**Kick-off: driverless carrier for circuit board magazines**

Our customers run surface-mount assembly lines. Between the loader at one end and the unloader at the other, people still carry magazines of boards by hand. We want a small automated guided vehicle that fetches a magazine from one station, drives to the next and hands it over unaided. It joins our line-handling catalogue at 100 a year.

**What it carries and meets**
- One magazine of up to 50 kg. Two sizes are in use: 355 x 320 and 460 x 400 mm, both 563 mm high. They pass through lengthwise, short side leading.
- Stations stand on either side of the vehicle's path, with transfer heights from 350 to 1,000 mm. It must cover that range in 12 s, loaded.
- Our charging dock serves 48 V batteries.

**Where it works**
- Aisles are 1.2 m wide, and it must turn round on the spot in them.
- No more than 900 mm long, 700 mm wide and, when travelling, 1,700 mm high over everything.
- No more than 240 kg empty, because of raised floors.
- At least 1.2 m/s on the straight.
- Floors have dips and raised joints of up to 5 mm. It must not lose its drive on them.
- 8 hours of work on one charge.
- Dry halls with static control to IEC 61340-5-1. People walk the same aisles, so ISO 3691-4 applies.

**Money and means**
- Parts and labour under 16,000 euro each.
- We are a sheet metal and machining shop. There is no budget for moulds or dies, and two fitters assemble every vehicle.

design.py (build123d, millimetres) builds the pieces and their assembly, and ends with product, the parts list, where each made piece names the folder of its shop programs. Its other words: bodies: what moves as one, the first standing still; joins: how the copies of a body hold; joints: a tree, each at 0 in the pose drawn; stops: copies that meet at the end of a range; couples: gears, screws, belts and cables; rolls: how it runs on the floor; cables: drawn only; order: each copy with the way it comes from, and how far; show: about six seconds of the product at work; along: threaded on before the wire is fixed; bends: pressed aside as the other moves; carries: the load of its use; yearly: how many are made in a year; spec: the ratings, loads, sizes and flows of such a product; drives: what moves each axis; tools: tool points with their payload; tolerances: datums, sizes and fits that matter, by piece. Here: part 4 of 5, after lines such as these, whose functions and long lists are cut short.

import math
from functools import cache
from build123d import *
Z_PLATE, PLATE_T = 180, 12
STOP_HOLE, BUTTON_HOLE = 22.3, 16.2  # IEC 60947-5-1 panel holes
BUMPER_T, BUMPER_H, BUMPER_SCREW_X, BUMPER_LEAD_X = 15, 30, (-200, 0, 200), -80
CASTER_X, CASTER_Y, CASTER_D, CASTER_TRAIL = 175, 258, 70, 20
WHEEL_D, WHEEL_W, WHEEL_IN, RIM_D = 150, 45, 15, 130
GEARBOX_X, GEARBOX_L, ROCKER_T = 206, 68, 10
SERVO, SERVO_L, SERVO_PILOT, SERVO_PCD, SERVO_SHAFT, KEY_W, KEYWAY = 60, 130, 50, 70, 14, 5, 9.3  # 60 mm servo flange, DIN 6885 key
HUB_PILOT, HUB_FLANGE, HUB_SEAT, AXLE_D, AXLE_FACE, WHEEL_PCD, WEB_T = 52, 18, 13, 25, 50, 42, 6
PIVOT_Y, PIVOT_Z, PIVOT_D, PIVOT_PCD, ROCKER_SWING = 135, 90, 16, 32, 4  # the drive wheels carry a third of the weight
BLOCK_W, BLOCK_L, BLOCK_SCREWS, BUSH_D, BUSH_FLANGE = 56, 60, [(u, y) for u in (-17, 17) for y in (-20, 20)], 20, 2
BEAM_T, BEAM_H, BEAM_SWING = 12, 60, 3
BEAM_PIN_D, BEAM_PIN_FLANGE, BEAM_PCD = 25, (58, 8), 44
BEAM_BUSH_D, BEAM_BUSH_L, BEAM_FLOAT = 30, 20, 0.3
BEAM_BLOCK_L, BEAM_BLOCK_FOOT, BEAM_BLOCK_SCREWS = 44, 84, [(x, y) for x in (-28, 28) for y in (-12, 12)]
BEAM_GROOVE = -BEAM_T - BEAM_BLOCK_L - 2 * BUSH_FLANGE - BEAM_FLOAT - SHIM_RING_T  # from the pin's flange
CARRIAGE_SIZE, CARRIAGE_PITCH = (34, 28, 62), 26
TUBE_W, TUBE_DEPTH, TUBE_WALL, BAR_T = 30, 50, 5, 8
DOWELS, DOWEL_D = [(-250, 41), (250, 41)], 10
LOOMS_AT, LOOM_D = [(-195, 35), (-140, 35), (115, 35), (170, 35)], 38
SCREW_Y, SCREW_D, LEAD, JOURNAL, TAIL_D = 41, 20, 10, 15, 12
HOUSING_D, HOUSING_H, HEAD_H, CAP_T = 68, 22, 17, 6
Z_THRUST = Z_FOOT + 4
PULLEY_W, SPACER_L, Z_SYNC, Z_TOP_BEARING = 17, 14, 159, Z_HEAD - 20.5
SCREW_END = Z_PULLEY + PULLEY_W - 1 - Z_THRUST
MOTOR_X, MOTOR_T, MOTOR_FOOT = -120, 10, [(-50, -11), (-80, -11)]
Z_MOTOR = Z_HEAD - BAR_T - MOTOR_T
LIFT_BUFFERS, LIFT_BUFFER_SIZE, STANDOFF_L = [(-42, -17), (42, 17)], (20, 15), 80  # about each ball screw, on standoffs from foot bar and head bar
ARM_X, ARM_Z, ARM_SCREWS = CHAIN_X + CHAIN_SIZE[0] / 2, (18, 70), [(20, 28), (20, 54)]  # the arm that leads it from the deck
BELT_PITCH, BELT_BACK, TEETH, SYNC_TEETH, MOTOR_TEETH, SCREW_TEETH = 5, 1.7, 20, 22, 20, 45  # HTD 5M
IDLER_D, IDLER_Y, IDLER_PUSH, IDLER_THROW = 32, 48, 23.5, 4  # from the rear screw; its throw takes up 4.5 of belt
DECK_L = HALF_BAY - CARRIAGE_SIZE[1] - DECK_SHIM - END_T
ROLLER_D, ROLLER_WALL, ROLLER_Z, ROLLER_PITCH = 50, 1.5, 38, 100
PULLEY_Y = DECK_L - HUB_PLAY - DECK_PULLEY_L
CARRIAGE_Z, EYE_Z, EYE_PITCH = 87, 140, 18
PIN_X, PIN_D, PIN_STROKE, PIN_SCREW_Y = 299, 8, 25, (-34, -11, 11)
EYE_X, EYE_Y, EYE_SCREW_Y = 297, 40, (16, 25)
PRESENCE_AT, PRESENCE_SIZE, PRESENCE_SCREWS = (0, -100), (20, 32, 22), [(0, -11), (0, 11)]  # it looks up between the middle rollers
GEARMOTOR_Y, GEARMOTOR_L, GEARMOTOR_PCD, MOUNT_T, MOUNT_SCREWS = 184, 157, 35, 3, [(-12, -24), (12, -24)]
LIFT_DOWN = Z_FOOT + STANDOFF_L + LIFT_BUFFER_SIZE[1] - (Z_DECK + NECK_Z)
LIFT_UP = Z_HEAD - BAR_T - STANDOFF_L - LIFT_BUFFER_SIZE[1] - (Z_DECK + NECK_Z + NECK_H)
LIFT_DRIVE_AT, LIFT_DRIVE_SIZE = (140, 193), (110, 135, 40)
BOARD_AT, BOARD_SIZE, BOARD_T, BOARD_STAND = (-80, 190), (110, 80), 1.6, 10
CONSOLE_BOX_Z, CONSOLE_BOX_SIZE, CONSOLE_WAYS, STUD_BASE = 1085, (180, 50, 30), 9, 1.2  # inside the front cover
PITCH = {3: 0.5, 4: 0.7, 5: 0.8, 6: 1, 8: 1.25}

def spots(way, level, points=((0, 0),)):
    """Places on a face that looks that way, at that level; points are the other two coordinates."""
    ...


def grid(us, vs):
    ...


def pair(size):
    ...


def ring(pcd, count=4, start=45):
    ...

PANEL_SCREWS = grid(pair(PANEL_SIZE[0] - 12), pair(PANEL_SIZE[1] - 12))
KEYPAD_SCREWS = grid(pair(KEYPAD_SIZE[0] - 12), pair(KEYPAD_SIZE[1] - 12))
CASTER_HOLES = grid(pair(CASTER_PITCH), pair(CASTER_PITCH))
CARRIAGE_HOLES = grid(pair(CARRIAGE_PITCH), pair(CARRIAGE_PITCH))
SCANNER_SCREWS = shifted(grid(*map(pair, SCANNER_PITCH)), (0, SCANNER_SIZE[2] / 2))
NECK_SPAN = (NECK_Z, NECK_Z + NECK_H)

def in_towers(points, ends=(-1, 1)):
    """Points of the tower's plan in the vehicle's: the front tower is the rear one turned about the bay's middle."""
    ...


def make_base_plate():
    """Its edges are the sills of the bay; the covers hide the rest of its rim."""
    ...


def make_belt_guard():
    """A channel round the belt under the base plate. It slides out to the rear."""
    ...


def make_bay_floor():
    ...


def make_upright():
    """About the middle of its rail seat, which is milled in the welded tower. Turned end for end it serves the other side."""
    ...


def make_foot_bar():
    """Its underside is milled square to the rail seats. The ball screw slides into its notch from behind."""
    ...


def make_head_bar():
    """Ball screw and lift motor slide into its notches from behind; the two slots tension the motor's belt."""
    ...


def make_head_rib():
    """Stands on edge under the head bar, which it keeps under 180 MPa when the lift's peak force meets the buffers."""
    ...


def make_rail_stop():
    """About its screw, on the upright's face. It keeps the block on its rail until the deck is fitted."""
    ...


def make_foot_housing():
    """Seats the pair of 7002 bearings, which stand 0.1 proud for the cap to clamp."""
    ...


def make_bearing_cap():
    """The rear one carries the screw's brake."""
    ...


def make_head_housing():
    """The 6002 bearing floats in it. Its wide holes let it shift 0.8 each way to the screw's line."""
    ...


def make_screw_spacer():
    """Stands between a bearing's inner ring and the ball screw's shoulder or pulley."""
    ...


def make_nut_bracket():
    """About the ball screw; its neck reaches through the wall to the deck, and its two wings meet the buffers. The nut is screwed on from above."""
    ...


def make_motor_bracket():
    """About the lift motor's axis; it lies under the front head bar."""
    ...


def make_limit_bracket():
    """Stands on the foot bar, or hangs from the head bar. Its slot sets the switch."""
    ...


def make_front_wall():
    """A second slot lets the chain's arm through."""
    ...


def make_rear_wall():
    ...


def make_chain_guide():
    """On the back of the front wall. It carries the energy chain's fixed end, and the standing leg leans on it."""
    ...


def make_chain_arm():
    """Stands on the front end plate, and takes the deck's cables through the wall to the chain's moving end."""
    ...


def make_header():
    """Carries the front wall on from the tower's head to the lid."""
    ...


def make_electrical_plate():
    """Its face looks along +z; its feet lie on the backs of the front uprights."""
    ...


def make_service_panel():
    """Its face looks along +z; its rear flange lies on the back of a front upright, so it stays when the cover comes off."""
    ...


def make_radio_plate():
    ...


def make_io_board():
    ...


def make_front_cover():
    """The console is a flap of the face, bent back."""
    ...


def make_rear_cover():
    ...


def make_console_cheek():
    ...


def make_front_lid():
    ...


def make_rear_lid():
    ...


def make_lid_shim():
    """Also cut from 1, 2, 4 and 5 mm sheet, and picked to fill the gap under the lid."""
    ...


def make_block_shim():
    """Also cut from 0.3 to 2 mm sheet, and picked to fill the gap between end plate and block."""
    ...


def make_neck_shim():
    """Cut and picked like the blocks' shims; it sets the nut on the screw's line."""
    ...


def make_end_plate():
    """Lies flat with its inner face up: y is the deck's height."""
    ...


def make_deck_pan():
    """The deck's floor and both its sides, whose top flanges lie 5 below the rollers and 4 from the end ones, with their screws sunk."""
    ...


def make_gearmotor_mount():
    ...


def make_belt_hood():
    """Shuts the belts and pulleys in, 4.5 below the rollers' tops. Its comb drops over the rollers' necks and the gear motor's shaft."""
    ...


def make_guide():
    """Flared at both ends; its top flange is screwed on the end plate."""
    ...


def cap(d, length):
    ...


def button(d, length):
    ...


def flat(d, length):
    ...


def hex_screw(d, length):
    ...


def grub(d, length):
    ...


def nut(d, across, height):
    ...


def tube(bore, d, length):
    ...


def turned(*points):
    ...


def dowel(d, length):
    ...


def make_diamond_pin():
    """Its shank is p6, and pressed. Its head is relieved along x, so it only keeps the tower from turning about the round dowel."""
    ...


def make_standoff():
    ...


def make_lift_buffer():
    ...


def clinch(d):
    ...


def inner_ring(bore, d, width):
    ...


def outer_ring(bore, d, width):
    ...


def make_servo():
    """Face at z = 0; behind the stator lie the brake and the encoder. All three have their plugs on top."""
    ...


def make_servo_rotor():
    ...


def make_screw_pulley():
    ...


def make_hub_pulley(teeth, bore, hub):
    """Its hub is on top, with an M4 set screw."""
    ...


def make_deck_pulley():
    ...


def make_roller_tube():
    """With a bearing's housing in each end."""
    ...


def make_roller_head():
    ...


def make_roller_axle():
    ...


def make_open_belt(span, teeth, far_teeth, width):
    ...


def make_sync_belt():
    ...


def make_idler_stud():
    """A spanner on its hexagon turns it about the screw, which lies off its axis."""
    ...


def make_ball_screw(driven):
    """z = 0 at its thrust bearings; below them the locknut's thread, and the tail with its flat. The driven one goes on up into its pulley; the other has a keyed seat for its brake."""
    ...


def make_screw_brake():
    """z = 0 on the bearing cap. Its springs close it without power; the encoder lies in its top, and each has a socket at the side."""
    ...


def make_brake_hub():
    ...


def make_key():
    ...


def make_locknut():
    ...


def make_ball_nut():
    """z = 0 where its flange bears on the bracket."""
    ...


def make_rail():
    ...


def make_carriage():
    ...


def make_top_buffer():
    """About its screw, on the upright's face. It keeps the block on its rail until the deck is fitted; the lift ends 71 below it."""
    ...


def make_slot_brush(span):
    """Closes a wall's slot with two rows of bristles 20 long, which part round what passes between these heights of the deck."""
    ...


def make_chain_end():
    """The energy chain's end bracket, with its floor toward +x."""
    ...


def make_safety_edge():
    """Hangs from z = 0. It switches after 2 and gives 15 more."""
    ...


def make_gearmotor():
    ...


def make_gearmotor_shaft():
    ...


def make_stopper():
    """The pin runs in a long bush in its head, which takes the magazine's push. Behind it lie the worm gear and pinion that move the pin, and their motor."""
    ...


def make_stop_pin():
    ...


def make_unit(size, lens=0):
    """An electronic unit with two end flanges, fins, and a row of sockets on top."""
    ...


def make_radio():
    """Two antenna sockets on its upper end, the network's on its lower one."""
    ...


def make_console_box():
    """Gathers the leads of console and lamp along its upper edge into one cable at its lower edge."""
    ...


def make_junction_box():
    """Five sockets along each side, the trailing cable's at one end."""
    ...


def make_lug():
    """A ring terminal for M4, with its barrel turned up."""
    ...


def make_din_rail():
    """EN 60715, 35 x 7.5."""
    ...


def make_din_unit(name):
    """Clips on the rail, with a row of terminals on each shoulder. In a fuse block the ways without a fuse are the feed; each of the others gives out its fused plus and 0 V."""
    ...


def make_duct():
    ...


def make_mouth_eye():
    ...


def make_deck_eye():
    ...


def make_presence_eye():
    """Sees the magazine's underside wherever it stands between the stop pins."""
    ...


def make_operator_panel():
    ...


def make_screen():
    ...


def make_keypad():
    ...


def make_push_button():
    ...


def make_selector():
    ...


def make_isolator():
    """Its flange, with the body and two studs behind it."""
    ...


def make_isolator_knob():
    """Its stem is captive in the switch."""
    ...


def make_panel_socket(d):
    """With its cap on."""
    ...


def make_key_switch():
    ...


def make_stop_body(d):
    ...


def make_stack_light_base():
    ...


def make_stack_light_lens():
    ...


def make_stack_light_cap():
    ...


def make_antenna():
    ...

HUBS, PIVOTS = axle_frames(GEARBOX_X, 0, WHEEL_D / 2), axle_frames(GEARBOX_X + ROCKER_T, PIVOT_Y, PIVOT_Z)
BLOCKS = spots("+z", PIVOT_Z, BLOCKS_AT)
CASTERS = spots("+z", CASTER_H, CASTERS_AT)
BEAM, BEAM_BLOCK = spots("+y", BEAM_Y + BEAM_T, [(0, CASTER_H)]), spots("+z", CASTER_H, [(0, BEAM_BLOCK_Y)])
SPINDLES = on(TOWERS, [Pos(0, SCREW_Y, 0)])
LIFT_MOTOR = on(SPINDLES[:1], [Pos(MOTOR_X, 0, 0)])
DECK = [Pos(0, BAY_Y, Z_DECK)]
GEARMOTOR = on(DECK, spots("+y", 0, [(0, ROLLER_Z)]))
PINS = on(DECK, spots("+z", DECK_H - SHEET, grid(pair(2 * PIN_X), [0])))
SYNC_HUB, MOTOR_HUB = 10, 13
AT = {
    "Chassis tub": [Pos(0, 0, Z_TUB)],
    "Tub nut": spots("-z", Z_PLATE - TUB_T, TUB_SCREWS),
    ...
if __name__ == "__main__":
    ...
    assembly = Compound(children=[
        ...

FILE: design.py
        *[place * make_base_plate() for place in AT["Base plate"]],  # Base plate
        *[place * flat(6, 20) for place in AT["Tub screw"]],  # Tub screw, thread lock
        *[place * flat(8, 25) for place in AT["Post screw"]],  # Post screw, thread lock
        *[place * make_bay_floor() for place in AT["Bay floor"]],  # Bay floor
        *[place * button(4, 8) for place in AT["Floor screw"]],  # Floor screw, thread lock
        *[place * make_foot_bar() for place in AT["Foot bar"]],  # Foot bar
        *[place * make_upright() for place in AT["Upright"]],  # Upright
        *[place * make_head_bar() for place in AT["Head bar"]],  # Head bar
        *[place * make_head_rib() for place in AT["Head rib"]],  # Head rib
        *[place * cap(8, 20) for place in AT["Tower screw"]],  # Tower screw, thread lock
        *[place * dowel(DOWEL_D, 20) for place in AT["Tower dowel"]],  # Tower dowel
        *[place * make_diamond_pin() for place in AT["Tower diamond pin"]],  # Tower diamond pin
        *[place * turned((34, 2, 1), (43, 2), (43, 0), (LOOM_D, 0), (LOOM_D, -20, 0.5), (34, -20)) for place in AT["Loom bushing"]],  # Loom bushing
        *[place * make_rail() for place in AT["Rail"]],  # Rail
        *[place * make_carriage() for place in AT["Rail block"]],  # Rail block
        *[place * cap(4, 16) for place in AT["Rail screw"]],  # Rail screw, thread lock
        *[place * make_rail_stop() for place in AT["Rail stop"]],  # Rail stop
        *[place * cap(4, 25) for place in AT["Rail stop screw"]],  # Rail stop screw, thread lock
        *[place * make_top_buffer() for place in AT["Top buffer"]],  # Top buffer
        *[place * cap(4, 20) for place in AT["Top buffer screw"]],  # Top buffer screw, thread lock
        *[place * make_ball_screw(True) for place in AT["Front ball screw"]],  # Front ball screw
        *[place * make_ball_screw(False) for place in AT["Rear ball screw"]],  # Rear ball screw
        *[place * make_ball_nut() for place in AT["Ball nut"]],  # Ball nut
        *[place * make_nut_bracket() for place in AT["Nut bracket"]],  # Nut bracket
        *[place * cap(6, 20) for place in AT["Ball nut screw"]],  # Ball nut screw, thread lock
        *[place * make_standoff() for place in AT["Buffer standoff"]],  # Buffer standoff
        *[place * make_lift_buffer() for place in AT["Lift buffer"]],  # Lift buffer
        *[place * make_foot_housing() for place in AT["Foot housing"]],  # Foot housing
        *[place * inner_ring(15, 32, 9) for place in AT["Thrust bearing inner ring"]],  # Thrust bearing inner ring
        *[place * outer_ring(15, 32, 9) for place in AT["Thrust bearing outer ring"]],  # Thrust bearing outer ring
        *[place * make_bearing_cap() for place in AT["Bearing cap"]],  # Bearing cap
        *[place * cap(5, 35) for place in AT["Foot housing screw"]],  # Foot housing screw, thread lock
        *[place * make_locknut() for place in AT["Locknut"]],  # Locknut
        *[place * make_head_housing() for place in AT["Head housing"]],  # Head housing
        *[place * inner_ring(15, 32, 9) for place in AT["Head bearing inner ring"]],  # Head bearing inner ring
        *[place * outer_ring(15, 32, 9) for place in AT["Head bearing outer ring"]],  # Head bearing outer ring
        *[place * tube(5.3, 10, 1) for place in AT["Head housing washer"]],  # Head housing washer
        *[place * button(5, 25) for place in AT["Head housing screw"]],  # Head housing screw, thread lock
        *[place * make_screw_pulley() for place in AT["Screw pulley"]],  # Screw pulley
        *[place * make_key() for place in AT["Pulley key"]],  # Pulley key
        *[place * tube(6.6, 22, 2) for place in AT["Pulley washer"]],  # Pulley washer
        *[place * cap(6, 16) for place in AT["Pulley screw"]],  # Pulley screw, thread lock
        *[place * make_screw_spacer() for place in AT["Screw spacer"]],  # Screw spacer
        *[place * make_screw_brake() for place in AT["Screw brake"]],  # Screw brake
        *[place * make_brake_hub() for place in AT["Brake hub"]],  # Brake hub
        *[place * make_key() for place in AT["Brake key"]],  # Brake key
        *[place * cap(4, 20) for place in AT["Brake screw"]],  # Brake screw, thread lock
        *[place * make_hub_pulley(SYNC_TEETH, TAIL_D, SYNC_HUB) for place in AT["Sync pulley"]],  # Sync pulley
        *[place * grub(4, 6) for place in AT["Sync pulley set screw"]],  # Sync pulley set screw, thread lock
        *[place * make_sync_belt() for place in AT["Sync belt"]],  # Sync belt
        *[place * make_idler_stud() for place in AT["Idler stud"]],  # Idler stud
        *[place * tube(22.1, IDLER_D, 16) for place in AT["Idler roller"]],  # Idler roller
        *[place * flat(8, 25) for place in AT["Idler screw"]],  # Idler screw, thread lock
        *[place * make_belt_guard() for place in AT["Belt guard"]],  # Belt guard
        *[place * clinch(4) for place in AT["Guard nut"]],  # Guard nut
        *[place * flat(4, 16) for place in AT["Guard screw"]],  # Guard screw, thread lock
        *[place * make_motor_bracket() for place in AT["Motor bracket"]],  # Motor bracket
        *[place * tube(6.4, 12, 1.6) for place in AT["Motor bracket washer"]],  # Motor bracket washer
        *[place * cap(6, 20) for place in AT["Motor bracket screw"]],  # Motor bracket screw, thread lock
        *[place * make_servo() for place in AT["Lift motor"]],  # Lift motor
        *[place * make_servo_rotor() for place in AT["Lift motor rotor"]],  # Lift motor rotor
        *[place * cap(5, 16) for place in AT["Lift motor screw"]],  # Lift motor screw, thread lock
        *[place * make_hub_pulley(MOTOR_TEETH, SERVO_SHAFT, MOTOR_HUB) for place in AT["Motor pulley"]],  # Motor pulley
        *[place * grub(4, 6) for place in AT["Motor pulley set screw"]],  # Motor pulley set screw, thread lock
        *[place * make_open_belt(-MOTOR_X, SCREW_TEETH, MOTOR_TEETH, 15) for place in AT["Lift belt"]],  # Lift belt
        *[place * make_limit_bracket() for place in AT["Limit bracket"]],  # Limit bracket
        *[place * button(4, 8) for place in AT["Limit bracket screw"]],  # Limit bracket screw, thread lock
        *[place * turned((0, 0), (12, 0, 0.5), (12, 32), (9, 32), (9, 42), (0, 42)) for place in AT["Limit switch"]],  # Limit switch
        *[place * nut(12, 18, 6) for place in AT["Limit switch nut"]],  # Limit switch nut
        *[place * make_front_wall() for place in AT["Front wall"]],  # Front wall
        *[place * make_rear_wall() for place in AT["Rear wall"]],  # Rear wall
        *[place * button(4, 8) for place in AT["Wall screw"]],  # Wall screw, thread lock
        *[place * make_slot_brush(NECK_SPAN) for place in AT["Slot brush"]],  # Slot brush
        *[place * make_slot_brush(ARM_Z) for place in AT["Arm brush"]],  # Arm brush
        *[place * make_chain_guide() for place in AT["Chain guide"]],  # Chain guide
        *[place * clinch(4) for place in AT["Chain guide nut"]],  # Chain guide nut
        *[place * button(4, 8) for place in AT["Chain guide screw"]],  # Chain guide screw, thread lock
        *[place * make_chain_arm() for place in AT["Chain arm"]],  # Chain arm
        *[place * cap(4, 16) for place in AT["Chain arm screw"]],  # Chain arm screw, thread lock
        *[place * make_chain_end() for place in AT["Energy chain end"]],  # Energy chain end
        *[place * button(3, 5) for place in AT["Chain end screw"]],  # Chain end screw
        *[place * make_header() for place in AT["Header"]],  # Header
        *[place * clinch(4) for place in AT["Header nut"]],  # Header nut
        *[place * button(4, 8) for place in AT["Header screw"]],  # Header screw, thread lock
        *[place * make_deck_pan() for place in AT["Deck pan"]],  # Deck pan
        *[place * clinch(5) for place in AT["Pan nut"]],  # Pan nut
        *[place * make_end_plate() for place in AT["End plate"]],  # End plate
        *[place * button(5, 16) for place in AT["Pan screw"]],  # Pan screw, thread lock
        *[place * cap(4, 18) for place in AT["Block screw"]],  # Block screw, thread lock
        *[place * cap(8, 25) for place in AT["Neck screw"]],  # Neck screw, thread lock
        *[place * make_block_shim() for place in AT["Block shim"]],  # Block shim
        *[place * make_neck_shim() for place in AT["Neck shim"]],  # Neck shim
        *[place * make_roller_tube() for place in AT["Roller tube"]],  # Roller tube
        *[place * make_roller_head() for place in AT["Roller head"]],  # Roller head
        *[place * make_roller_axle() for place in AT["Roller axle"]],  # Roller axle
        *[place * hex_screw(8, 25) for place in AT["Roller screw"]],  # Roller screw, thread lock
        *[place * make_deck_pulley() for place in AT["Deck pulley"]],  # Deck pulley
        *[place * grub(4, 10) for place in AT["Deck pulley set screw"]],  # Deck pulley set screw, thread lock
        *[place * make_open_belt(ROLLER_PITCH, TEETH, TEETH, 9) for place in AT["Roller belt"]],  # Roller belt
        *[place * make_open_belt(ROLLER_PITCH / 2, TEETH, TEETH, 9) for place in AT["Gearmotor belt"]],  # Gearmotor belt
        *[place * make_gearmotor_mount() for place in AT["Gearmotor mount"]],  # Gearmotor mount
        *[place * clinch(4) for place in AT["Mount nut"]],  # Mount nut
        *[place * button(4, 8) for place in AT["Mount screw"]],  # Mount screw, thread lock
        *[place * make_gearmotor() for place in AT["Gearmotor"]],  # Gearmotor
        *[place * make_gearmotor_shaft() for place in AT["Gearmotor shaft"]],  # Gearmotor shaft
        *[place * button(4, 8) for place in AT["Gearmotor screw"]],  # Gearmotor screw, thread lock
        *[place * make_belt_hood() for place in AT["Belt hood"]],  # Belt hood
        *[place * button(4, 10) for place in AT["Hood screw"]],  # Hood screw, thread lock
        *[place * make_stopper() for place in AT["Stopper"]],  # Stopper
        *[place * make_stop_pin() for place in AT["Stop pin"]],  # Stop pin
        *[place * flat(3, 8) for place in AT["Stopper screw"]],  # Stopper screw, thread lock
        *[place * make_deck_eye() for place in AT["Deck photocell"]],  # Deck photocell
        *[place * flat(3, 8) for place in AT["Deck photocell screw"]],  # Deck photocell screw
        *[place * make_presence_eye() for place in AT["Presence photocell"]],  # Presence photocell
        *[place * button(3, 8) for place in AT["Presence photocell screw"]],
        *[place * button(4, 8) for place in AT["Earth screw"]],  # Earth screw
        *[place * make_lug() for place in AT["Earth lug"]],  # Earth lug
        *[place * nut(4, 7, 3.2) for place in AT["Earth nut"]],  # Earth nut
        *[place * make_safety_edge() for place in AT["Safety edge"]],  # Safety edge
        *[place * make_mouth_eye() for place in AT["Mouth photocell"]],  # Mouth photocell
        *[place * button(3, 16) for place in AT["Mouth photocell screw"]],  # Mouth photocell screw
        *[place * make_junction_box() for place in AT["Junction box"]],  # Junction box
        *[place * clinch(4) for place in AT["Junction box nut"]],  # Junction box nut
        *[place * button(4, 8) for place in AT["Junction box screw"]],  # Junction box screw, thread lock
        *[place * make_guide() for place in AT["Guide"]],  # Guide
        *[place * button(4, 10) for place in AT["Guide screw"]],  # Guide screw, thread lock
        *[place * make_electrical_plate() for place in AT["Electrical plate"]],  # Electrical plate
        *[place * clinch(4) for place in AT["Electrical plate nut"]],  # Electrical plate nut
        *[place * button(4, 8) for place in AT["Electrical plate screw"]],  # Electrical plate screw, thread lock
        *[place * make_din_rail() for place in AT["DIN rail"]],  # DIN rail
        *[place * button(4, 6) for place in AT["DIN rail screw"]],  # DIN rail screw, thread lock
        *[place * make_din_unit("Earth terminal") for place in AT["Earth terminal"]],  # Earth terminal
        *[place * make_din_unit("Control fuse block") for place in AT["Control fuse block"]],  # Control fuse block
        *[place * make_din_unit("Drive fuse block") for place in AT["Drive fuse block"]],  # Drive fuse block
        *[place * make_din_unit("Return bar") for place in AT["Return bar"]],  # Return bar
        *[place * make_din_unit("Main breaker") for place in AT["Main breaker"]],  # Main breaker
        *[place * make_din_unit("Fuse holder") for place in AT["Fuse holder"]],  # Fuse holder
        *[place * make_din_unit("Contactor") for place in AT["Contactor"]],  # Contactor
        *[place * make_din_unit("Converter") for place in AT["Converter"]],  # Converter
        *[place * make_din_unit("Console socket") for place in AT["Console socket"]],  # Console socket
        *[place * make_din_unit("Logic controller") for place in AT["Logic controller"]],  # Logic controller
        *[place * make_din_unit("Safety controller") for place in AT["Safety controller"]],  # Safety controller
        *[place * make_din_unit("Network switch") for place in AT["Network switch"]],  # Network switch
        *[place * make_din_unit("Brake relay") for place in AT["Brake relay"]],  # Brake relay
        *[place * make_din_unit("Conveyor driver") for place in AT["Conveyor driver"]],  # Conveyor driver
        *[place * make_duct() for place in AT["Cable duct"]],  # Cable duct
        *[place * button(4, 6) for place in AT["Duct screw"]],  # Duct screw
        *[place * make_unit(LIFT_DRIVE_SIZE) for place in AT["Lift drive"]],  # Lift drive
        *[place * button(4, 6) for place in AT["Lift drive screw"]],  # Lift drive screw, thread lock
        *[place * tube(3, 4.2, BOARD_STAND) for place in AT["Board standoff"]],  # Board standoff
        *[place * make_io_board() for place in AT["IO board"]],  # IO board
        *[place * button(3, 8) for place in AT["Board screw"]],  # Board screw
        *[place * make_service_panel() for place in AT["Service panel"]],  # Service panel
        *[place * button(4, 8) for place in AT["Service panel screw"]],  # Service panel screw, thread lock
        *[place * make_isolator() for place in AT["Battery isolator"]],  # Battery isolator
        *[place * make_isolator_knob() for place in AT["Isolator knob"]],  # Isolator knob
        *[place * clinch(4) for place in AT["Isolator nut"]],  # Isolator nut
        *[place * button(4, 10) for place in AT["Isolator screw"]],  # Isolator screw, thread lock
        *[place * make_panel_socket(22) for place in AT["Charge socket"]],  # Charge socket
        *[place * nut(22, 27, 5) for place in AT["Charge socket nut"]],  # Charge socket nut
        *[place * make_key_switch() for place in AT["Brake release switch"]],  # Brake release switch
        *[place * make_panel_socket(16) for place in AT["Rescue socket"]],  # Rescue socket
        *[place * nut(16, 24, 8) for place in AT["Service nut"]],  # Service nut
        *[place * make_radio_plate() for place in AT["Radio plate"]],  # Radio plate
        *[place * clinch(4) for place in AT["Radio plate nut"]],  # Radio plate nut
        *[place * button(4, 8) for place in AT["Radio plate screw"]],  # Radio plate screw, thread lock
        *[place * make_radio() for place in AT["Wi-Fi client"]],  # Wi-Fi client
        *[place * button(4, 6) for place in AT["Wi-Fi client screw"]],  # Wi-Fi client screw, thread lock
        *[place * make_front_cover() for place in AT["Front cover"]],  # Front cover
        *[place * make_rear_cover() for place in AT["Rear cover"]],  # Rear cover
        *[place * make_front_lid() for place in AT["Front lid"]],  # Front lid
        *[place * make_rear_lid() for place in AT["Rear lid"]],  # Rear lid
        *[place * make_console_cheek() for place in AT["Console cheek"]],  # Console cheek
        *[place * turned((0, 0), (30, 0), (30, STUD_BASE), (4, STUD_BASE), (4, 11, 0.4), (0, 11)) for place in AT["Console stud"]],  # Console stud
        *[place * make_console_box() for place in AT["Console box"]],  # Console box
        *[place * tube(4.3, 9, 0.8) for place in AT["Console box washer"]],  # Console box washer
        *[place * nut(4, 7, 3.2) for place in AT["Console box nut"]],  # Console box nut, thread lock
        *[place * button(4, 8) for place in AT["Cover screw"]],  # Cover screw, thread lock
        *[place * make_lid_shim() for place in AT["Lid shim"]],  # Lid shim
        *[place * button(4, 12) for place in AT["Lid screw"]],  # Lid screw, thread lock
        *[place * make_operator_panel() for place in AT["Operator panel"]],  # Operator panel
        *[place * make_screen() for place in AT["Screen"]],  # Screen
        *[place * turned((0, 0), (13, 0), (13, 5, 1.5), (0, 5)) for place in AT["Panel key"]],  # Panel key
        *[place * make_keypad() for place in AT["Keypad"]],  # Keypad
        *[place * button(3, 5) for place in AT["Console screw"]],  # Console screw
        *[place * make_stop_body(28) for place in AT["Front stop button"]],  # Front stop button
        *[place * turned((0, 0), (24, 0), (32, 6), (32, 16, 3), (0, 17)) for place in AT["Front stop head"]],  # Front stop head
        *[place * tube(STOP_HOLE, 60, 1) for place in AT["Stop legend ring"]],  # Stop legend ring
        *[place * make_stop_body(34) for place in AT["Rear stop button"]],  # Rear stop button
        *[place * turned((0, 0), (35, 0, 1), (35, 13), (44, 16), (44, 21, 1), (0, 21)) for place in AT["Rear stop head"]],  # Rear stop head
        *[place * nut(22, 27, 5) for place in AT["Stop button nut"]],  # Stop button nut
        *[place * make_push_button() for place in AT["Halt button"]],  # Halt button
        *[place * make_push_button() for place in AT["Reset button"]],  # Reset button
        *[place * make_push_button() for place in AT["Start button"]],  # Start button
        *[place * make_selector() for place in AT["Mode selector"]],  # Mode selector
        *[place * nut(16, 24, 8) for place in AT["Button nut"]],  # Button nut
        *[place * make_stack_light_base() for place in AT["Stack light base"]],  # Stack light base
        *[place * make_stack_light_lens() for place in AT["Stack light lens"]],  # Stack light lens
        *[place * make_stack_light_cap() for place in AT["Stack light cap"]],  # Stack light cap
        *[place * nut(12, 18, 6) for place in AT["Stack light nut"]],  # Stack light nut
        *[place * make_antenna() for place in AT["Antenna"]],  # Antenna
        *[place * nut(8, 13, 4) for place in AT["Antenna nut"]],  # Antenna nut
    ])


# ---------------------------------------------------------------- Make or buy
S235, S355, C45, DC01, DX51D = "mild steel S235", "structural steel S355", "steel C45", "steel DC01", "galvanised steel DX51D"
ALU, STAINLESS = "aluminium 6061-T6", "stainless steel 304"
WHITE, BLACK, ZINC, ANODISED = "#dfe1e1 paint", "#3a3c41 paint", "zinc steel", "aluminium"
CASTER = "twin-wheel swivel caster 70, 100 kg"
DRIVE_WHEEL = "drive wheel 150 x 45, conductive polyurethane tread cast and bonded on an aluminium rim, 150 kg"
GEARBOX = "planetary gearbox 60, 15:1, 44 N m, lip seal"
WHEEL_SERVO = "servo motor 48 V 400 W, 1.27 N m, 3000 rpm, with 1.3 N m brake and 2500-line encoder"
LIFT_SERVO = "servo motor 48 V 400 W, 1.27 N m, 3000 rpm, with 1.3 N m brake and multi-turn absolute encoder"
CONVEYOR_MOTOR = "brushless gear motor 48 V 60 W, 30:1, 4 N m, with Hall encoder and 0.15 N m spring brake"
ROLLER = "conveyor roller 50 x 1.5, stainless, conductive, sealed bearings, twin HTD 5M head of 20 teeth, axle 12 tapped M8"
SCREW_BRAKE = "spring-applied brake 24 V 8 W, 3.2 N m, with hollow-shaft encoder, bore 15 with keyway"
BRUSH = "self-adhesive brush seal 56 wide, two rows of conductive nylon bristles"
BATTERY_SWITCH = "lockable battery isolator switch 60 V DC 100 A"
STOP_BUFFER = "stop buffer 20 x 15, polyurethane 90 Shore A, with stud M6"
GUIDEWAY = "profile rail size 15 with sealed block HGH15CA"
BALL_SCREW = "ball screw 20 x 10 with wipers, ends machined"
THRUST_BEARING = "angular contact ball bearing 7002, 15 x 32 x 9, sealed"
IDLER = "eccentric belt idler 32 on a needle bearing, throw 4, M8"
STOPPER = "electric stopper actuator 24 V 10 W, self-locking worm gear motor with driver, guided pin 8, stroke 25, 40 N, with end position sensor"
TOUCH_PANEL = "operator panel 5 inch with three keys, 24 V 5 W"
FRONT_STOP, REAR_STOP_BUTTON = "emergency stop button 32, two channels", "emergency stop button 44, two channels, M12 plug"
STACK_LIGHT = "stack light 47, green, with buzzer, 24 V 2 W"


def made(folder, material, finish):
    return {"folder": folder, "material": material, "finish": finish}


def std(name):
    return {"bought": name}


def unit(name, finish, grams, threads=()):
    return {"bought": name, "finish": finish, "grams": grams, **({"threads": threads} if threads else {})}


def point(place, x=0, y=0, z=0):
    return [round(v, 3) for v in (place * Pos(x, y, z)).position]


def tapped(d, depth, places):
    return [{"male": False, "d": d, "pitch": PITCH[d], "from": point(place), "to": point(place, z=-depth)} for place in places]


def stud(d, z0, z1, pitch=1, male=True):
    return [{"male": male, "d": d, "pitch": pitch, "from": [0, 0, z0], "to": [0, 0, z1]}]


PIECES = {
    "Chassis tub": made("chassis_tub", S235, BLACK),
    "Tub nut": std("CLINCH M6"),
    "Caster beam": made("caster_beam", S355, BLACK),
    "Beam block": made("beam_block", ALU, ANODISED),
    "Beam bush": {**unit("flanged bush 25 x 30 x 20, oiled sintered bronze", "bronze", 33), "material": "sintered bronze"},
    "Beam dowel": std("ISO2338 6x16"),
    "Beam pin": made("beam_pin", C45, "blackened steel"),
    "Beam pin screw, thread lock": std("ISO4762 M6x20"),
    "Beam shim": unit("shim ring DIN 988 25 x 35 x 1.5", "steel", 6),
    "Beam circlip": {**unit("circlip DIN 471 25 x 1.2", "blackened steel", 2), "material": "spring steel", "flexible": True},
    "Beam block screw, thread lock": std("ISO7380 M8x16"),
    "Beam buffer": {**unit(STOP_BUFFER, "#c89020 rubber", 11, stud(6, 0, -10)), "material": "TPU"},
    "Caster plate": unit(CASTER, "zinc steel", 280, tapped(6, 6, spots("+z", 0, CASTER_HOLES))),
    "Caster fork": unit(CASTER, "black paint", 220),
    "Caster wheels": unit(CASTER, "black rubber", 260),
    "Caster screw, thread lock": std("ISO4762 M6x12"),
    "Rocker": made("rocker", S355, BLACK),
    "Caster shoe": made("caster_shoe", S355, BLACK),
    "Rear caster screw, thread lock": std("ISO4762 M6x12"),
    "Hub housing": made("hub_housing", C45, "blackened steel"),
    "Hub bearing inner ring": std("BEARING 6005"),
    "Hub bearing outer ring": std("BEARING 6005"),
    "Housing circlip": {**unit("circlip DIN 472 47 x 1.75", "blackened steel", 7), "material": "spring steel", "flexible": True},
    "Axle": made("axle", C45, "blackened steel"),
    "Axle circlip": {**unit("circlip DIN 471 25 x 1.2", "blackened steel", 2), "material": "spring steel", "flexible": True},
    "Hub screw, thread lock": std("ISO4762 M5x25"),
    "Gearbox": unit(GEARBOX, "aluminium", 900, tapped(5, 10, spots("+z", 0, ring(SERVO_PCD))) + tapped(5, 14, spots("-z", -GEARBOX_L, ring(SERVO_PCD)))),
    "Gearbox output": unit(GEARBOX, "steel", 280),
    "Gearbox input": unit(GEARBOX, "steel", 90),
    "Wheel motor": unit(WHEEL_SERVO, "black paint", 1450),
    "Wheel motor rotor": unit(WHEEL_SERVO, "steel", 380),
    "Wheel motor screw, thread lock": std("ISO4762 M5x16"),
    "Wheel rim": {**unit(DRIVE_WHEEL, "black paint", 490), "material": ALU},
    "Tyre": {**unit(DRIVE_WHEEL, "#303236 rubber", 250), "material": "TPU"},
    "Wheel screw, thread lock": std("ISO7380 M6x12"),
    "Pivot block": made("pivot_block", ALU, ANODISED),
    "Pivot bush": {**unit("flanged bush 16 x 20 x 18, oiled sintered bronze", "bronze", 18), "material": "sintered bronze"},
    "Pivot dowel": std("ISO2338 6x16"),
    "Pivot pin": made("pivot_pin", C45, "blackened steel"),
    "Pivot pin screw, thread lock": std("ISO4762 M5x16"),
    "Pivot shim": unit("shim ring DIN 988 16 x 22 x 1.5", "steel", 2),
    "Pivot clip": std("DIN6799 12"),
    "Stop dowel": std("ISO2338 10x40"),
    "Stop sleeve": {**unit("buffer sleeve 10 x 18 x 12, polyurethane", "#c89020 rubber", 3), "material": "TPU"},
    "Pivot block screw, thread lock": std("ISO7380 M8x16"),
    "Battery": unit("lithium iron phosphate battery 48 V 30 Ah in a steel case, plug-in poles, 60 A fuse, protection board with shunt, cell balancing, thermistors and CAN", "black paint", 15000),
    "Battery plug": unit("right-angle battery plug 100 A for a 6 mm pole, keyed, touch-proof", "#e06a10 plastic", 12),
    "Battery screw, thread lock": std("ISO4762 M6x12"),
    "Charge funnel": made("charge_funnel", "PA12", "#3a3c40 plastic"),
    "Funnel screw, thread lock": std("ISO7380 M4x10"),
    "Charge contact": {**made("charge_contact", "brass C360", "nickel"), "threads": stud(6, -2, -16, 1)},
    "Contact washer": unit("large washer ISO 7093 M6", ZINC, 3),
    "Contact nut": std("ISO4032 M6"),
    "Contact lock nut": std("ISO4035 M6"),
    "Scanner bracket": made("scanner_bracket", S235, BLACK),
    "Laser scanner": unit("safety laser scanner 80 x 80 x 90, type 3, 3 m protective range, 24 V 4 W, with switched fields", "black plastic", 750, tapped(4, 9, spots("-y", 0, SCANNER_SCREWS))),
    "Scanner screw, thread lock": std("ISO4762 M4x12"),
    "Scanner bracket screw, thread lock": std("ISO7380 M4x8"),
    "Wheel drive": unit("servo drive 48 V 15 A, 30 A peak, CANopen, with safe torque off, 24 V logic input and encoder output", "dark grey paint", 430),
    "Navigation computer": unit("fanless navigation computer 24 V 25 W", "#2b4f86 paint", 800),
    "Gyroscope": unit("inertial sensor 24 V 1 W", "#d06a18 paint", 50),
    "Code camera": unit("floor code camera 24 V 5 W", "black paint", 180),
    "Charge relay": unit("charging relay 60 V DC 30 A with 20 A fuse, coil 24 V", "black plastic", 120),
    "Base unit screw, thread lock": std("ISO7380 M4x6"),
    "Drain strap": {**unit("static drain strap, conductive rubber", "black rubber", 10), "material": "rubber"},
    "Drain strap screw, thread lock": std("ISO7380 M4x8"),
    "Bond lug": {**unit("ring terminal M4, bent", "zinc", 1), "material": "copper"},
    "Bond screw": std("ISO7380 M4x6"),
    "Side skirt": made("side_skirt", DC01, BLACK),
    "Front skirt": made("front_skirt", DC01, BLACK),
    "Rear skirt": made("rear_skirt", DC01, BLACK),
    "Recess pan": made("recess_pan", DC01, BLACK),
    "Skirt screw, thread lock": std("ISO7380 M4x8"),
    "Bumper": unit("foam safety bumper 60 x 30 on aluminium carrier, 24 V", "black rubber", 480, tapped(4, 9, spots("+y", 0, grid(BUMPER_SCREW_X, [BUMPER_H / 2])))),
    "Bumper screw, thread lock": std("ISO7380 M4x8"),
    "Base plate": made("base_plate", ALU, WHITE),
    "Tub screw, thread lock": std("ISO10642 M6x20"),
    "Post screw, thread lock": std("ISO10642 M8x25"),
    "Bay floor": made("bay_floor", DC01, WHITE),

    "Floor screw, thread lock": std("ISO7380 M4x8"),
    "Foot bar": made("foot_bar", S235, WHITE),
    "Upright": made("upright", S235, WHITE),
    "Head bar": made("head_bar", S235, WHITE),
    "Head rib": made("head_rib", S235, WHITE),
    "Tower screw, thread lock": std("ISO4762 M8x20"),
    "Tower dowel": std("ISO2338 10x20"),
    "Tower diamond pin": {**unit("diamond locating pin 10 x 20, hardened and ground", "steel", 10), "material": "bearing steel 100Cr6"},
    "Loom bushing": {**unit("cable bushing 38 x 34, nylon", "black plastic", 5), "material": "PA6"},
    "Rail": unit(GUIDEWAY, "steel", 1560),
    "Rail block": unit(GUIDEWAY, "steel", 180, tapped(4, 6, spots("-y", -CARRIAGE_SIZE[1], CARRIAGE_HOLES))),
    "Rail screw, thread lock": {**std("ISO4762 M4x16"), "finish": "blackened steel"},
    "Rail stop": made("rail_stop", ALU, ANODISED),
    "Rail stop screw, thread lock": std("ISO4762 M4x25"),
    "Top buffer": {**unit("buffer block 22 x 20 x 16, polyurethane on a steel sleeve", "black rubber", 8), "material": "TPU"},
    "Top buffer screw, thread lock": {**std("ISO4762 M4x20"), "finish": "blackened steel"},
    "Front ball screw": unit(BALL_SCREW, "steel", 2540, stud(JOURNAL, 0, -12) + tapped(6, 16, spots("+z", SCREW_END))),
    "Rear ball screw": unit(BALL_SCREW, "steel", 2500, stud(JOURNAL, 0, -12)),
    "Ball nut": unit(BALL_SCREW, "steel", 340),
    "Nut bracket": made("nut_bracket", ALU, ANODISED),
    "Ball nut screw, thread lock": std("ISO4762 M6x20"),
    "Buffer standoff": unit("hexagon standoff M6 x 80, male and female, steel", ZINC, 90, stud(6, 0, -BAR_T) + tapped(6, 12, spots("+z", STANDOFF_L))),
    "Lift buffer": {**unit(STOP_BUFFER, "#c89020 rubber", 11, stud(6, 0, -10)), "material": "TPU"},
    "Foot housing": made("foot_housing", C45, "blackened steel"),
    "Thrust bearing inner ring": unit(THRUST_BEARING, "steel", 11),
    "Thrust bearing outer ring": unit(THRUST_BEARING, "steel", 21),
    "Bearing cap": made("bearing_cap", S235, ZINC),
    "Foot housing screw, thread lock": std("ISO4762 M5x35"),
    "Locknut": unit("self-locking bearing locknut M15 x 1", "blackened steel", 20, stud(JOURNAL, 0, -10, male=False)),
    "Head housing": made("head_housing", C45, "blackened steel"),
    "Head bearing inner ring": std("BEARING 6002"),
    "Head bearing outer ring": std("BEARING 6002"),
    "Head housing washer": std("ISO7089 M5"),
    "Head housing screw, thread lock": std("ISO7380 M5x25"),
    "Screw pulley": unit("toothed pulley HTD 5M, 45 teeth, bore 15 with keyway", "aluminium", 170),
    "Pulley key": unit("parallel key DIN 6885 B 5 x 5 x 14", "steel", 3),
    "Pulley washer": unit("large washer DIN 440 M6", ZINC, 5),
    "Pulley screw, thread lock": std("ISO4762 M6x16"),
    "Screw spacer": made("screw_spacer", C45, "blackened steel"),
    "Screw brake": unit(SCREW_BRAKE, "blackened steel", 430),
    "Brake hub": unit(SCREW_BRAKE, "steel", 70),
    "Brake key": unit("parallel key DIN 6885 B 5 x 5 x 14", "steel", 3),
    "Brake screw, thread lock": std("ISO4762 M4x20"),
    "Sync pulley": unit("toothed pulley HTD 5M, 22 teeth, bore 12", "aluminium", 42, tapped(4, 6, spots("+y", TAIL_D / 2 + 6, [(0, PULLEY_W + SYNC_HUB / 2)]))),
    "Sync pulley set screw, thread lock": std("ISO4026 M4x6"),
    "Sync belt": unit("toothed belt HTD 1340-5M-15", "black rubber", 80),
    "Idler stud": unit(IDLER, "steel", 75, tapped(8, 16, spots("+z", 0, [(0, -IDLER_THROW)]))),
    "Idler roller": unit(IDLER, "steel", 50),
    "Idler screw, thread lock": std("ISO10642 M8x25"),
    "Belt guard": made("belt_guard", DX51D, ZINC),
    "Guard nut": std("CLINCH M4"),
    "Guard screw, thread lock": std("ISO10642 M4x16"),
    "Motor bracket": made("motor_bracket", ALU, ANODISED),
    "Motor bracket washer": std("ISO7089 M6"),
    "Motor bracket screw, thread lock": std("ISO4762 M6x20"),
    "Lift motor": unit(LIFT_SERVO, "black paint", 1450),
    "Lift motor rotor": unit(LIFT_SERVO, "steel", 380),
    "Lift motor screw, thread lock": std("ISO4762 M5x16"),
    "Motor pulley": unit("toothed pulley HTD 5M, 20 teeth, bore 14 with keyway", "steel", 105, tapped(4, 6, spots("+y", SERVO_SHAFT / 2 + 6, [(0, PULLEY_W + MOTOR_HUB / 2)]))),
    "Motor pulley set screw, thread lock": std("ISO4026 M4x6"),
    "Lift belt": unit("toothed belt HTD 405-5M-15", "black rubber", 25),
    "Limit bracket": made("limit_bracket", DX51D, ZINC),
    "Limit bracket screw, thread lock": std("ISO7380 M4x8"),
    "Limit switch": unit("inductive limit switch M12, 24 V, 4 mm on all metals", "nickel", 25, stud(12, 0, 32)),
    "Limit switch nut": std("ISO4035 M12x1"),
    "Front wall": made("front_wall", DC01, WHITE),
    "Rear wall": made("rear_wall", DC01, WHITE),
    "Wall screw, thread lock": std("ISO7380 M4x8"),
    "Slot brush": {**unit(BRUSH, "black plastic", 90), "material": "PA6", "flexible": True},
    "Arm brush": {**unit(BRUSH, "black plastic", 90), "material": "PA6", "flexible": True},
    "Chain guide": made("chain_guide", DX51D, ZINC),
    "Chain guide nut": std("CLINCH M4"),
    "Chain guide screw, thread lock": std("ISO7380 M4x8"),
    "Chain arm": made("chain_arm", S235, ZINC),
    "Chain arm screw, thread lock": std("ISO4762 M4x16"),
    "Energy chain end": unit("energy chain 15 x 27, radius 50, 30 links of 20, with end brackets and strain relief", "black plastic", 3),
    "Chain end screw": std("ISO7380 M3x5"),
    "Header": made("header", DC01, WHITE),
    "Header nut": std("CLINCH M4"),
    "Header screw, thread lock": std("ISO7380 M4x8"),
    "Deck pan": made("deck_pan", DC01, WHITE),
    "Pan nut": std("CLINCH M5"),
    "End plate": made("end_plate", ALU, ANODISED),
    "Pan screw, thread lock": std("ISO7380 M5x16"),
    "Block screw, thread lock": {**std("ISO4762 M4x18"), "finish": "blackened steel"},
    "Neck screw, thread lock": std("ISO4762 M8x25"),
    "Block shim": made("block_shim", STAINLESS, "stainless steel"),
    "Neck shim": made("neck_shim", STAINLESS, "stainless steel"),
    "Roller tube": {**unit(ROLLER, "stainless steel", 820), "material": STAINLESS},
    "Roller head": unit(ROLLER, "black plastic", 40),
    "Roller axle": unit(ROLLER, "zinc steel", 385, tapped(8, 16, spots("+z", DECK_L) + spots("-z", -DECK_L))),
    "Roller screw, thread lock": std("ISO4017 M8x25"),
    "Deck pulley": unit("twin toothed pulley HTD 5M, 20 teeth, bore 12", "black paint", 43, tapped(4, 9, spots("+x", 15, [(0, 14)]))),
    "Deck pulley set screw, thread lock": std("ISO4026 M4x10"),
    "Roller belt": unit("toothed belt HTD 300-5M-9, anti-static", "black rubber", 11),
    "Gearmotor belt": unit("toothed belt HTD 200-5M-9, anti-static", "black rubber", 7),
    "Gearmotor mount": made("gearmotor_mount", S235, ZINC),
    "Mount nut": std("CLINCH M4"),
    "Mount screw, thread lock": std("ISO7380 M4x8"),
    "Gearmotor": unit(CONVEYOR_MOTOR, "black paint", 1100, tapped(4, 8, spots("+z", 0, ring(GEARMOTOR_PCD)))),
    "Gearmotor shaft": unit(CONVEYOR_MOTOR, "steel", 50),
    "Gearmotor screw, thread lock": std("ISO7380 M4x8"),
    "Belt hood": made("belt_hood", DC01, BLACK),
    "Hood screw, thread lock": std("ISO7380 M4x10"),
    "Stopper": unit(STOPPER, "blackened steel", 380, tapped(3, 7, spots("+z", 0, grid([0], PIN_SCREW_Y)))),
    "Stop pin": unit(STOPPER, "stainless steel", 23),
    "Stopper screw, thread lock": std("ISO10642 M3x8"),
    "Deck photocell": unit("diffuse photocell 24 V", "black plastic", 25, tapped(3, 7, spots("+z", 0, grid([0], EYE_SCREW_Y)))),
    "Deck photocell screw": std("ISO10642 M3x8"),
    "Presence photocell": unit("diffuse photocell 24 V with background suppression, 20 to 100 mm", "black plastic", 20, tapped(3, 7, spots("-z", 0, PRESENCE_SCREWS))),
    "Presence photocell screw, thread lock": std("ISO7380 M3x8"),
    "Earth screw": std("ISO7380 M4x8"),
    "Earth lug": {**unit("ring terminal M4, bent", "zinc", 1), "material": "copper"},
    "Earth nut": std("ISO4032 M4"),
    "Safety edge": {**unit("self-adhesive safety edge 25 x 25, 24 V, 25 N, 15 mm overtravel", "#d4d6d6 rubber", 170), "material": "TPE"},
    "Mouth photocell": unit("through-beam photocell 24 V", "black plastic", 6, tapped(3, 5, spots("-z", 0, grid([0], pair(EYE_PITCH))))),
    "Mouth photocell screw": std("ISO7380 M3x16"),
    "Junction box": unit("sensor and actuator junction box, 10 sockets M8, 24 V", "yellow plastic", 110),
    "Junction box nut": std("CLINCH M4"),
    "Junction box screw, thread lock": std("ISO7380 M4x8"),
    "Guide": made("guide", STAINLESS, "stainless steel"),
    "Guide screw, thread lock": std("ISO7380 M4x10"),
    "Electrical plate": made("electrical_plate", DX51D, ZINC),
    "Electrical plate nut": std("CLINCH M4"),
    "Electrical plate screw, thread lock": std("ISO7380 M4x8"),
    "DIN rail": unit("top-hat rail EN 60715 35 x 7.5", ZINC, 150),
    "DIN rail screw, thread lock": std("ISO7380 M4x6"),
    "Earth terminal": unit("earth terminal block 10 mm2, clip-on", "#9ab820 plastic", 30),
    "Control fuse block": unit("distribution block 24 V 10 A, one two-pole feed and six fused two-pole ways, clip-on", "grey plastic", 130),
    "Drive fuse block": unit("distribution block 60 V 57 A, plus and minus feeds and four fused two-pole ways, clip-on", "grey plastic", 170),
    "Return bar": unit("bridged terminal block 60 V 57 A for 0 V, six points, clip-on", "#2b4f86 plastic", 80),
    "Main breaker": unit("isolating circuit breaker 60 V DC 40 A, clip-on", "white plastic", 240),
    "Fuse holder": unit("fuse holder with 6 A fuse, clip-on", "white plastic", 60),
    "Contactor": unit("contactor 48 V DC 50 A, coil 24 V, with mirror contact, clip-on", "dark grey plastic", 420),
    "Converter": unit("DC-DC converter 48 V to 24 V 10 A, clip-on", "aluminium", 650),
    "Console socket": unit("interface module with keyed 25-way socket, clip-on", "green plastic", 90),
    "Logic controller": unit("logic controller 24 V 6 W with CAN and RS-485, clip-on", "#44505c plastic", 450),
    "Safety controller": unit("safety controller 24 V 6 W, two channels, with speed monitoring and timed outputs, clip-on", "yellow plastic", 520),
    "Network switch": unit("Ethernet switch 24 V 3 W with power over Ethernet, clip-on", "#2b4f86 paint", 200),
    "Brake relay": unit("brake relay module 24 V, four force-guided outputs of 2 A, with release input, clip-on", "dark grey plastic", 210),
    "Conveyor driver": unit("brushless driver 48 V 5 A with brake output, clip-on", "black plastic", 200),
    "Cable duct": unit("slotted cable duct 40 x 40", "grey plastic", 120),
    "Duct screw": std("ISO7380 M4x6"),
    "Lift drive": unit("servo drive 48 V 15 A, 30 A peak, CANopen, with safe torque off, 24 V logic input, encoder output and chopper", "dark grey paint", 600),
    "Lift drive screw, thread lock": std("ISO7380 M4x6"),
    "Board standoff": std("STANDOFF M3x10"),
    "IO board": made("io_board", "FR4", "green plastic"),
    "Board screw": std("ISO7380 M3x8"),
    "Service panel": made("service_panel", DC01, WHITE),
    "Service panel screw, thread lock": std("ISO7380 M4x8"),
    "Battery isolator": unit(BATTERY_SWITCH, "#e0b020 plastic", 160),
    "Isolator knob": unit(BATTERY_SWITCH, "#dc1010 plastic", 15),
    "Isolator nut": std("CLINCH M4"),
    "Isolator screw, thread lock": std("ISO7380 M4x10"),
    "Charge socket": unit("keyed charging socket 60 V 25 A with cap and 20 A fuse, M22", "black plastic", 40, stud(22, 0, -14)),
    "Charge socket nut": unit("ring nut M22 x 1", "zinc", 8, stud(22, 0, 5, male=False)),
    "Brake release switch": unit("key switch 16 mm, 24 V 3 A, two poles", "chrome", 22, stud(16, 0, -14)),
    "Rescue socket": unit("keyed supply socket 24 V 4 A with cap, M16", "black plastic", 18, stud(16, 0, -14)),
    "Service nut": std("ISO4035 M16x1"),
    "Radio plate": made("radio_plate", DX51D, ZINC),
    "Radio plate nut": std("CLINCH M4"),
    "Radio plate screw, thread lock": std("ISO7380 M4x8"),
    "Wi-Fi client": unit("dual-band Wi-Fi client 24 V 5 W with two antenna sockets", "dark grey paint", 300),
    "Wi-Fi client screw, thread lock": std("ISO7380 M4x6"),
    "Front cover": made("front_cover", DC01, WHITE),
    "Rear cover": made("rear_cover", DC01, WHITE),
    "Front lid": made("front_lid", DC01, WHITE),
    "Rear lid": made("rear_lid", DC01, WHITE),
    "Console cheek": made("console_cheek", DC01, WHITE),
    "Console stud": unit("bonding stud M4 x 10 on a base of 30", ZINC, 8, stud(4, 11, 2.5, PITCH[4])),
    "Console box": unit("terminal box 24 V with nine sockets and a 25-core lead with keyed plug", "grey plastic", 260),
    "Console box washer": std("ISO7089 M4"),
    "Console box nut, thread lock": std("ISO4032 M4"),
    "Cover screw, thread lock": std("ISO7380 M4x8"),
    "Lid shim": made("lid_shim", "aluminium 5052-H32", "aluminium"),
    "Lid screw, thread lock": std("ISO7380 M4x12"),
    "Operator panel": unit(TOUCH_PANEL, "#3a3c40 plastic", 330, tapped(3, 5.2, spots("-z", 0, PANEL_SCREWS))),
    "Screen": unit(TOUCH_PANEL, "#b8cad8 plastic", 30),
    "Panel key": unit(TOUCH_PANEL, "#10a050 plastic", 1),
    "Keypad": unit("keypad 3 x 4, 24 V", "#dcdeea plastic", 90, tapped(3, 4, spots("-z", 0, KEYPAD_SCREWS))),
    "Console screw": std("ISO7380 M3x5"),
    "Front stop button": unit(FRONT_STOP, "black plastic", 35, stud(22, 0, -20)),
    "Front stop head": unit(FRONT_STOP, "#dc1010 plastic", 10),
    "Stop legend ring": unit("emergency stop legend ring 60", "#e0b020 plastic", 3),
    "Rear stop button": unit(REAR_STOP_BUTTON, "chrome", 45, stud(22, 0, -20)),
    "Rear stop head": unit(REAR_STOP_BUTTON, "#dc1010 plastic", 15),
    "Stop button nut": unit("ring nut M22 x 1", "zinc", 8, stud(22, 0, 5, male=False)),
    "Halt button": unit("lit push button 16 mm, red, 24 V", "#e01010 plastic", 12, stud(16, 0, -14)),
    "Reset button": unit("lit push button 16 mm, yellow, 24 V", "#f0e818 plastic", 12, stud(16, 0, -14)),
    "Start button": unit("lit push button 16 mm, green, 24 V", "#10a050 plastic", 12, stud(16, 0, -14)),
    "Mode selector": unit("selector switch 16 mm, 24 V", "#2c2e32 plastic", 18, stud(16, 0, -14)),
    "Button nut": std("ISO4035 M16x1"),
    "Stack light base": unit(STACK_LIGHT, "#d4d6dc plastic", 90, stud(12, 0, -12)),
    "Stack light lens": unit(STACK_LIGHT, "#20a860 plastic", 60),
    "Stack light cap": unit(STACK_LIGHT, "#e0e2ec plastic", 10),
    "Stack light nut": std("ISO4035 M12x1"),
    "Antenna": unit("dual-band rod antenna, bulkhead M8", "#3a3c44 plastic", 20, stud(8, 0, -12, 1.25)),
    "Antenna nut": std("ISO4035 M8"),
}


def fit(d, z, size, face, *more):
    """A turned bearing seat or journal, with the face that it is square to and what runs true to it."""
    return {"general": "ISO 2768-mK", "datums": [face, [d / 2, 0, z]], "features": [{"at": [d / 2, 0, z], "size": size, "ra": 0.8}, *more]}


def bores(face, *features):
    return {"general": "ISO 2768-mK", "datums": [face, features[0]], "features": [{"at": at, "size": "H7", "ra": 1.6} for at in features]}


TOLERANCES = {"Hub housing": fit(47, HUB_SEAT + 12, "H7", [30, 0, ROCKER_T], {"at": [(HUB_PILOT - 0.02) / 2, 0, ROCKER_T - 2], "size": "h7", "position": 0.1}),
              "Axle": fit(AXLE_D, HUB_SEAT + 12, "js6", [14, 0, HUB_SEAT + 24], {"at": [-SERVO_SHAFT / 2, 0, HUB_SEAT + 12], "size": "H7", "position": 0.02, "ra": 0.8}),
              "Rocker": bores([0, 40, ROCKER_T], [HUB_PILOT / 2, 0, ROCKER_T / 2], [PIVOT_Y + PIVOT_D / 2, PIVOT_Z - WHEEL_D / 2, ROCKER_T / 2]),
              "Pivot pin": fit(PIVOT_D - 0.04, -BLOCK_W / 2, "h7", [10, 0, 0]), "Pivot block": bores([BLOCK_W / 2, 0, 25], [0, 0, BUSH_D / 2]),
              "Caster beam": bores([CASTER_X, 10, BEAM_T], [BEAM_PIN_D / 2, 0, BEAM_T / 2]),
              "Beam pin": fit(BEAM_PIN_D - 0.04, BEAM_GROOVE / 2, "h7", [16, 0, 0]), "Beam block": bores([25, BEAM_BLOCK_L / 2, 0], [0, 0, BEAM_BUSH_D / 2]),
              "Foot housing": fit(32, HOUSING_H / 2, "H7", [20, 0, 0]), "Head housing": fit(32, HEAD_H / 2, "H7", [20, 0, HEAD_H]),
              "Foot bar": bores([0, 10, 0], *([x + DOWEL_D / 2, y, BAR_T / 2] for x, y in DOWELS)),
              "Base plate": bores([0, 0, PLATE_T], *([x + DOWEL_D / 2, y, PLATE_T / 2] for x, y in in_towers(DOWELS))),
              "Upright": {"general": "ISO 2768-mK", "datums": [[0, 0, 0]], "features": [{"at": [0, 0, 0], "place": 0.05, "ra": 1.6}]}}


# ---------------------------------------------------------------- Bodies, joints and joins
def all_of(*names):
    titles = {title.split(",")[0]: title for title in PIECES}
    return [f"{titles[name]}-{k + 1}" for name in names for k in range(len(AT[name]))]


def place_of(copy):
    name, _, number = copy.rpartition("-")
    return AT[name.split(",")[0]][int(number) - 1]


def share(k, parts, *names):
    """The k-th of so many equal shares of these pieces' copies: one side's, one tower's or one roller's."""
    return [copy for name in names for copy in all_of(name)[k * len(AT[name]) // parts:(k + 1) * len(AT[name]) // parts]]


def joined(how, name, *others):
    """Each copy of the first piece with the copy of the others that it belongs to."""
    copies = all_of(name)
    return [[copy, all_of(other)[k * len(AT[other]) // len(copies)], how] for other in others for k, copy in enumerate(copies)]


def hinge(name, parent, at, axis, **more):
    return {"name": name, "type": "hinge", "on": parent, "moves": name, "at": at, "axis": axis, **more}


X, Y, Z = [1, 0, 0], [0, 1, 0], [0, 0, 1]
SIDES, ENDS = list(enumerate(("left", "right"))), list(enumerate(("front", "rear")))
BALL_SCREWS = all_of("Front ball screw", "Rear ball screw")
WALLS = all_of("Front wall", "Rear wall")
BODIES = {"frame": []}
# The lift's range ends at its buffers; in use the limit switches stop it 6 before them.
JOINTS = [{"name": "lift", "type": "slide", "on": "frame", "moves": "deck", "at": point(DECK[0]), "axis": Z, "range": [LIFT_DOWN, LIFT_UP]},
          hinge("conveyor", "deck", point(GEARMOTOR[0], z=PULLEY_Y), Y), hinge("lift rotor", "frame", point(LIFT_MOTOR[0], z=Z_MOTOR), Z),
          hinge("idler", "frame", point(AT["Idler roller"][0]), Z)]
BODIES["deck"] = all_of("Deck pan", "Pan nut", "End plate", "Pan screw", "Block screw", "Neck screw", "Block shim", "Neck shim", "Roller axle", "Roller screw",
                        "Roller belt", "Gearmotor belt", "Gearmotor mount", "Mount screw", "Gearmotor", "Gearmotor screw", "Belt hood", "Hood screw", "Stopper", "Stopper screw",
                        "Deck photocell", "Deck photocell screw", "Presence photocell", "Presence photocell screw", "Earth screw", "Mouth photocell", "Mouth photocell screw", "Guide", "Guide screw",
                        "Junction box", "Junction box screw", "Junction box nut", "Mount nut", "Earth lug", "Earth nut", "Safety edge", "Chain arm", "Chain arm screw",
                        "Rail block", "Ball nut", "Nut bracket", "Ball nut screw") + share(1, 2, "Energy chain end", "Chain end screw")
BODIES["conveyor"] = all_of("Gearmotor shaft", "Deck pulley", "Deck pulley set screw")
BODIES["lift rotor"] = all_of("Lift motor rotor", "Motor pulley", "Motor pulley set screw")
BODIES["idler"] = ["Idler roller-1"]
for k, side in SIDES:
    BODIES[f"{side} rocker"] = share(k, 2, "Rocker", "Hub housing", "Hub bearing outer ring", "Housing circlip", "Hub screw", "Gearbox", "Wheel motor", "Wheel motor screw",
                                     "Pivot pin", "Pivot pin screw", "Pivot shim", "Pivot clip", "Rear caster screw") + [f"Caster shoe-{k + 1}", f"Caster plate-{k + 3}"]
    BODIES[f"{side} wheel"] = share(k, 2, "Axle", "Axle circlip", "Hub bearing inner ring", "Gearbox output", "Wheel rim", "Tyre", "Wheel screw")
    BODIES[f"{side} rotor"] = share(k, 2, "Wheel motor rotor", "Gearbox input")
    # The floor holds a rocker level; it swings to a stop only over a dip or a step, or with the vehicle jacked up.
    JOINTS += [hinge(f"{side} rocker", "frame", point(BLOCKS[k]), X, range=[-ROCKER_SWING, ROCKER_SWING]),
               hinge(f"{side} wheel", f"{side} rocker", point(HUBS[k], z=WHEEL_IN + WHEEL_W / 2), X), hinge(f"{side} rotor", f"{side} rocker", point(HUBS[k], z=-GEARBOX_L), X)]
    BODIES[f"{side} stop pin"] = [f"Stop pin-{2 - k}"]
    JOINTS += [{"name": f"{side} stop pin", "type": "slide", "on": "deck", "moves": f"{side} stop pin", "at": point(PINS[1 - k]), "axis": Z, "range": [-PIN_STROKE, 0]}]
for k, end in ENDS:
    BODIES[f"{end} screw"] = [BALL_SCREWS[k], f"Screw spacer-{k + 1}"] + share(k, 2, "Thrust bearing inner ring", "Head bearing inner ring", "Locknut", "Sync pulley", "Sync pulley set screw")
    JOINTS += [hinge(f"{end} screw", "frame", point(SPINDLES[k], z=Z_THRUST), Z)]
BODIES["front screw"] += ["Screw spacer-3", *all_of("Screw pulley", "Pulley key", "Pulley washer", "Pulley screw")]
BODIES["rear screw"] += all_of("Brake hub", "Brake key")
BODIES["caster beam"] = all_of("Caster beam", "Beam pin", "Beam pin screw", "Beam shim", "Beam circlip", "Caster screw") + share(1, 2, "Caster shoe") + share(0, 2, "Caster plate")
# The floor holds the beam level too. Its buffers end the swing, and catch the body if it is pushed sideways.
JOINTS += [hinge("caster beam", "frame", point(BEAM_BLOCK[0]), Y, range=[-BEAM_SWING, BEAM_SWING])]
for k, carrier in enumerate(("caster beam", "caster beam", "left rocker", "right rocker"), 1):
    BODIES[f"caster {k}"], BODIES[f"caster wheel {k}"] = [f"Caster fork-{k}"], [f"Caster wheels-{k}"]
    JOINTS += [hinge(f"caster {k}", carrier, point(CASTERS[k - 1]), Z), hinge(f"caster wheel {k}", f"caster {k}", point(AT["Caster wheels"][k - 1]), X)]
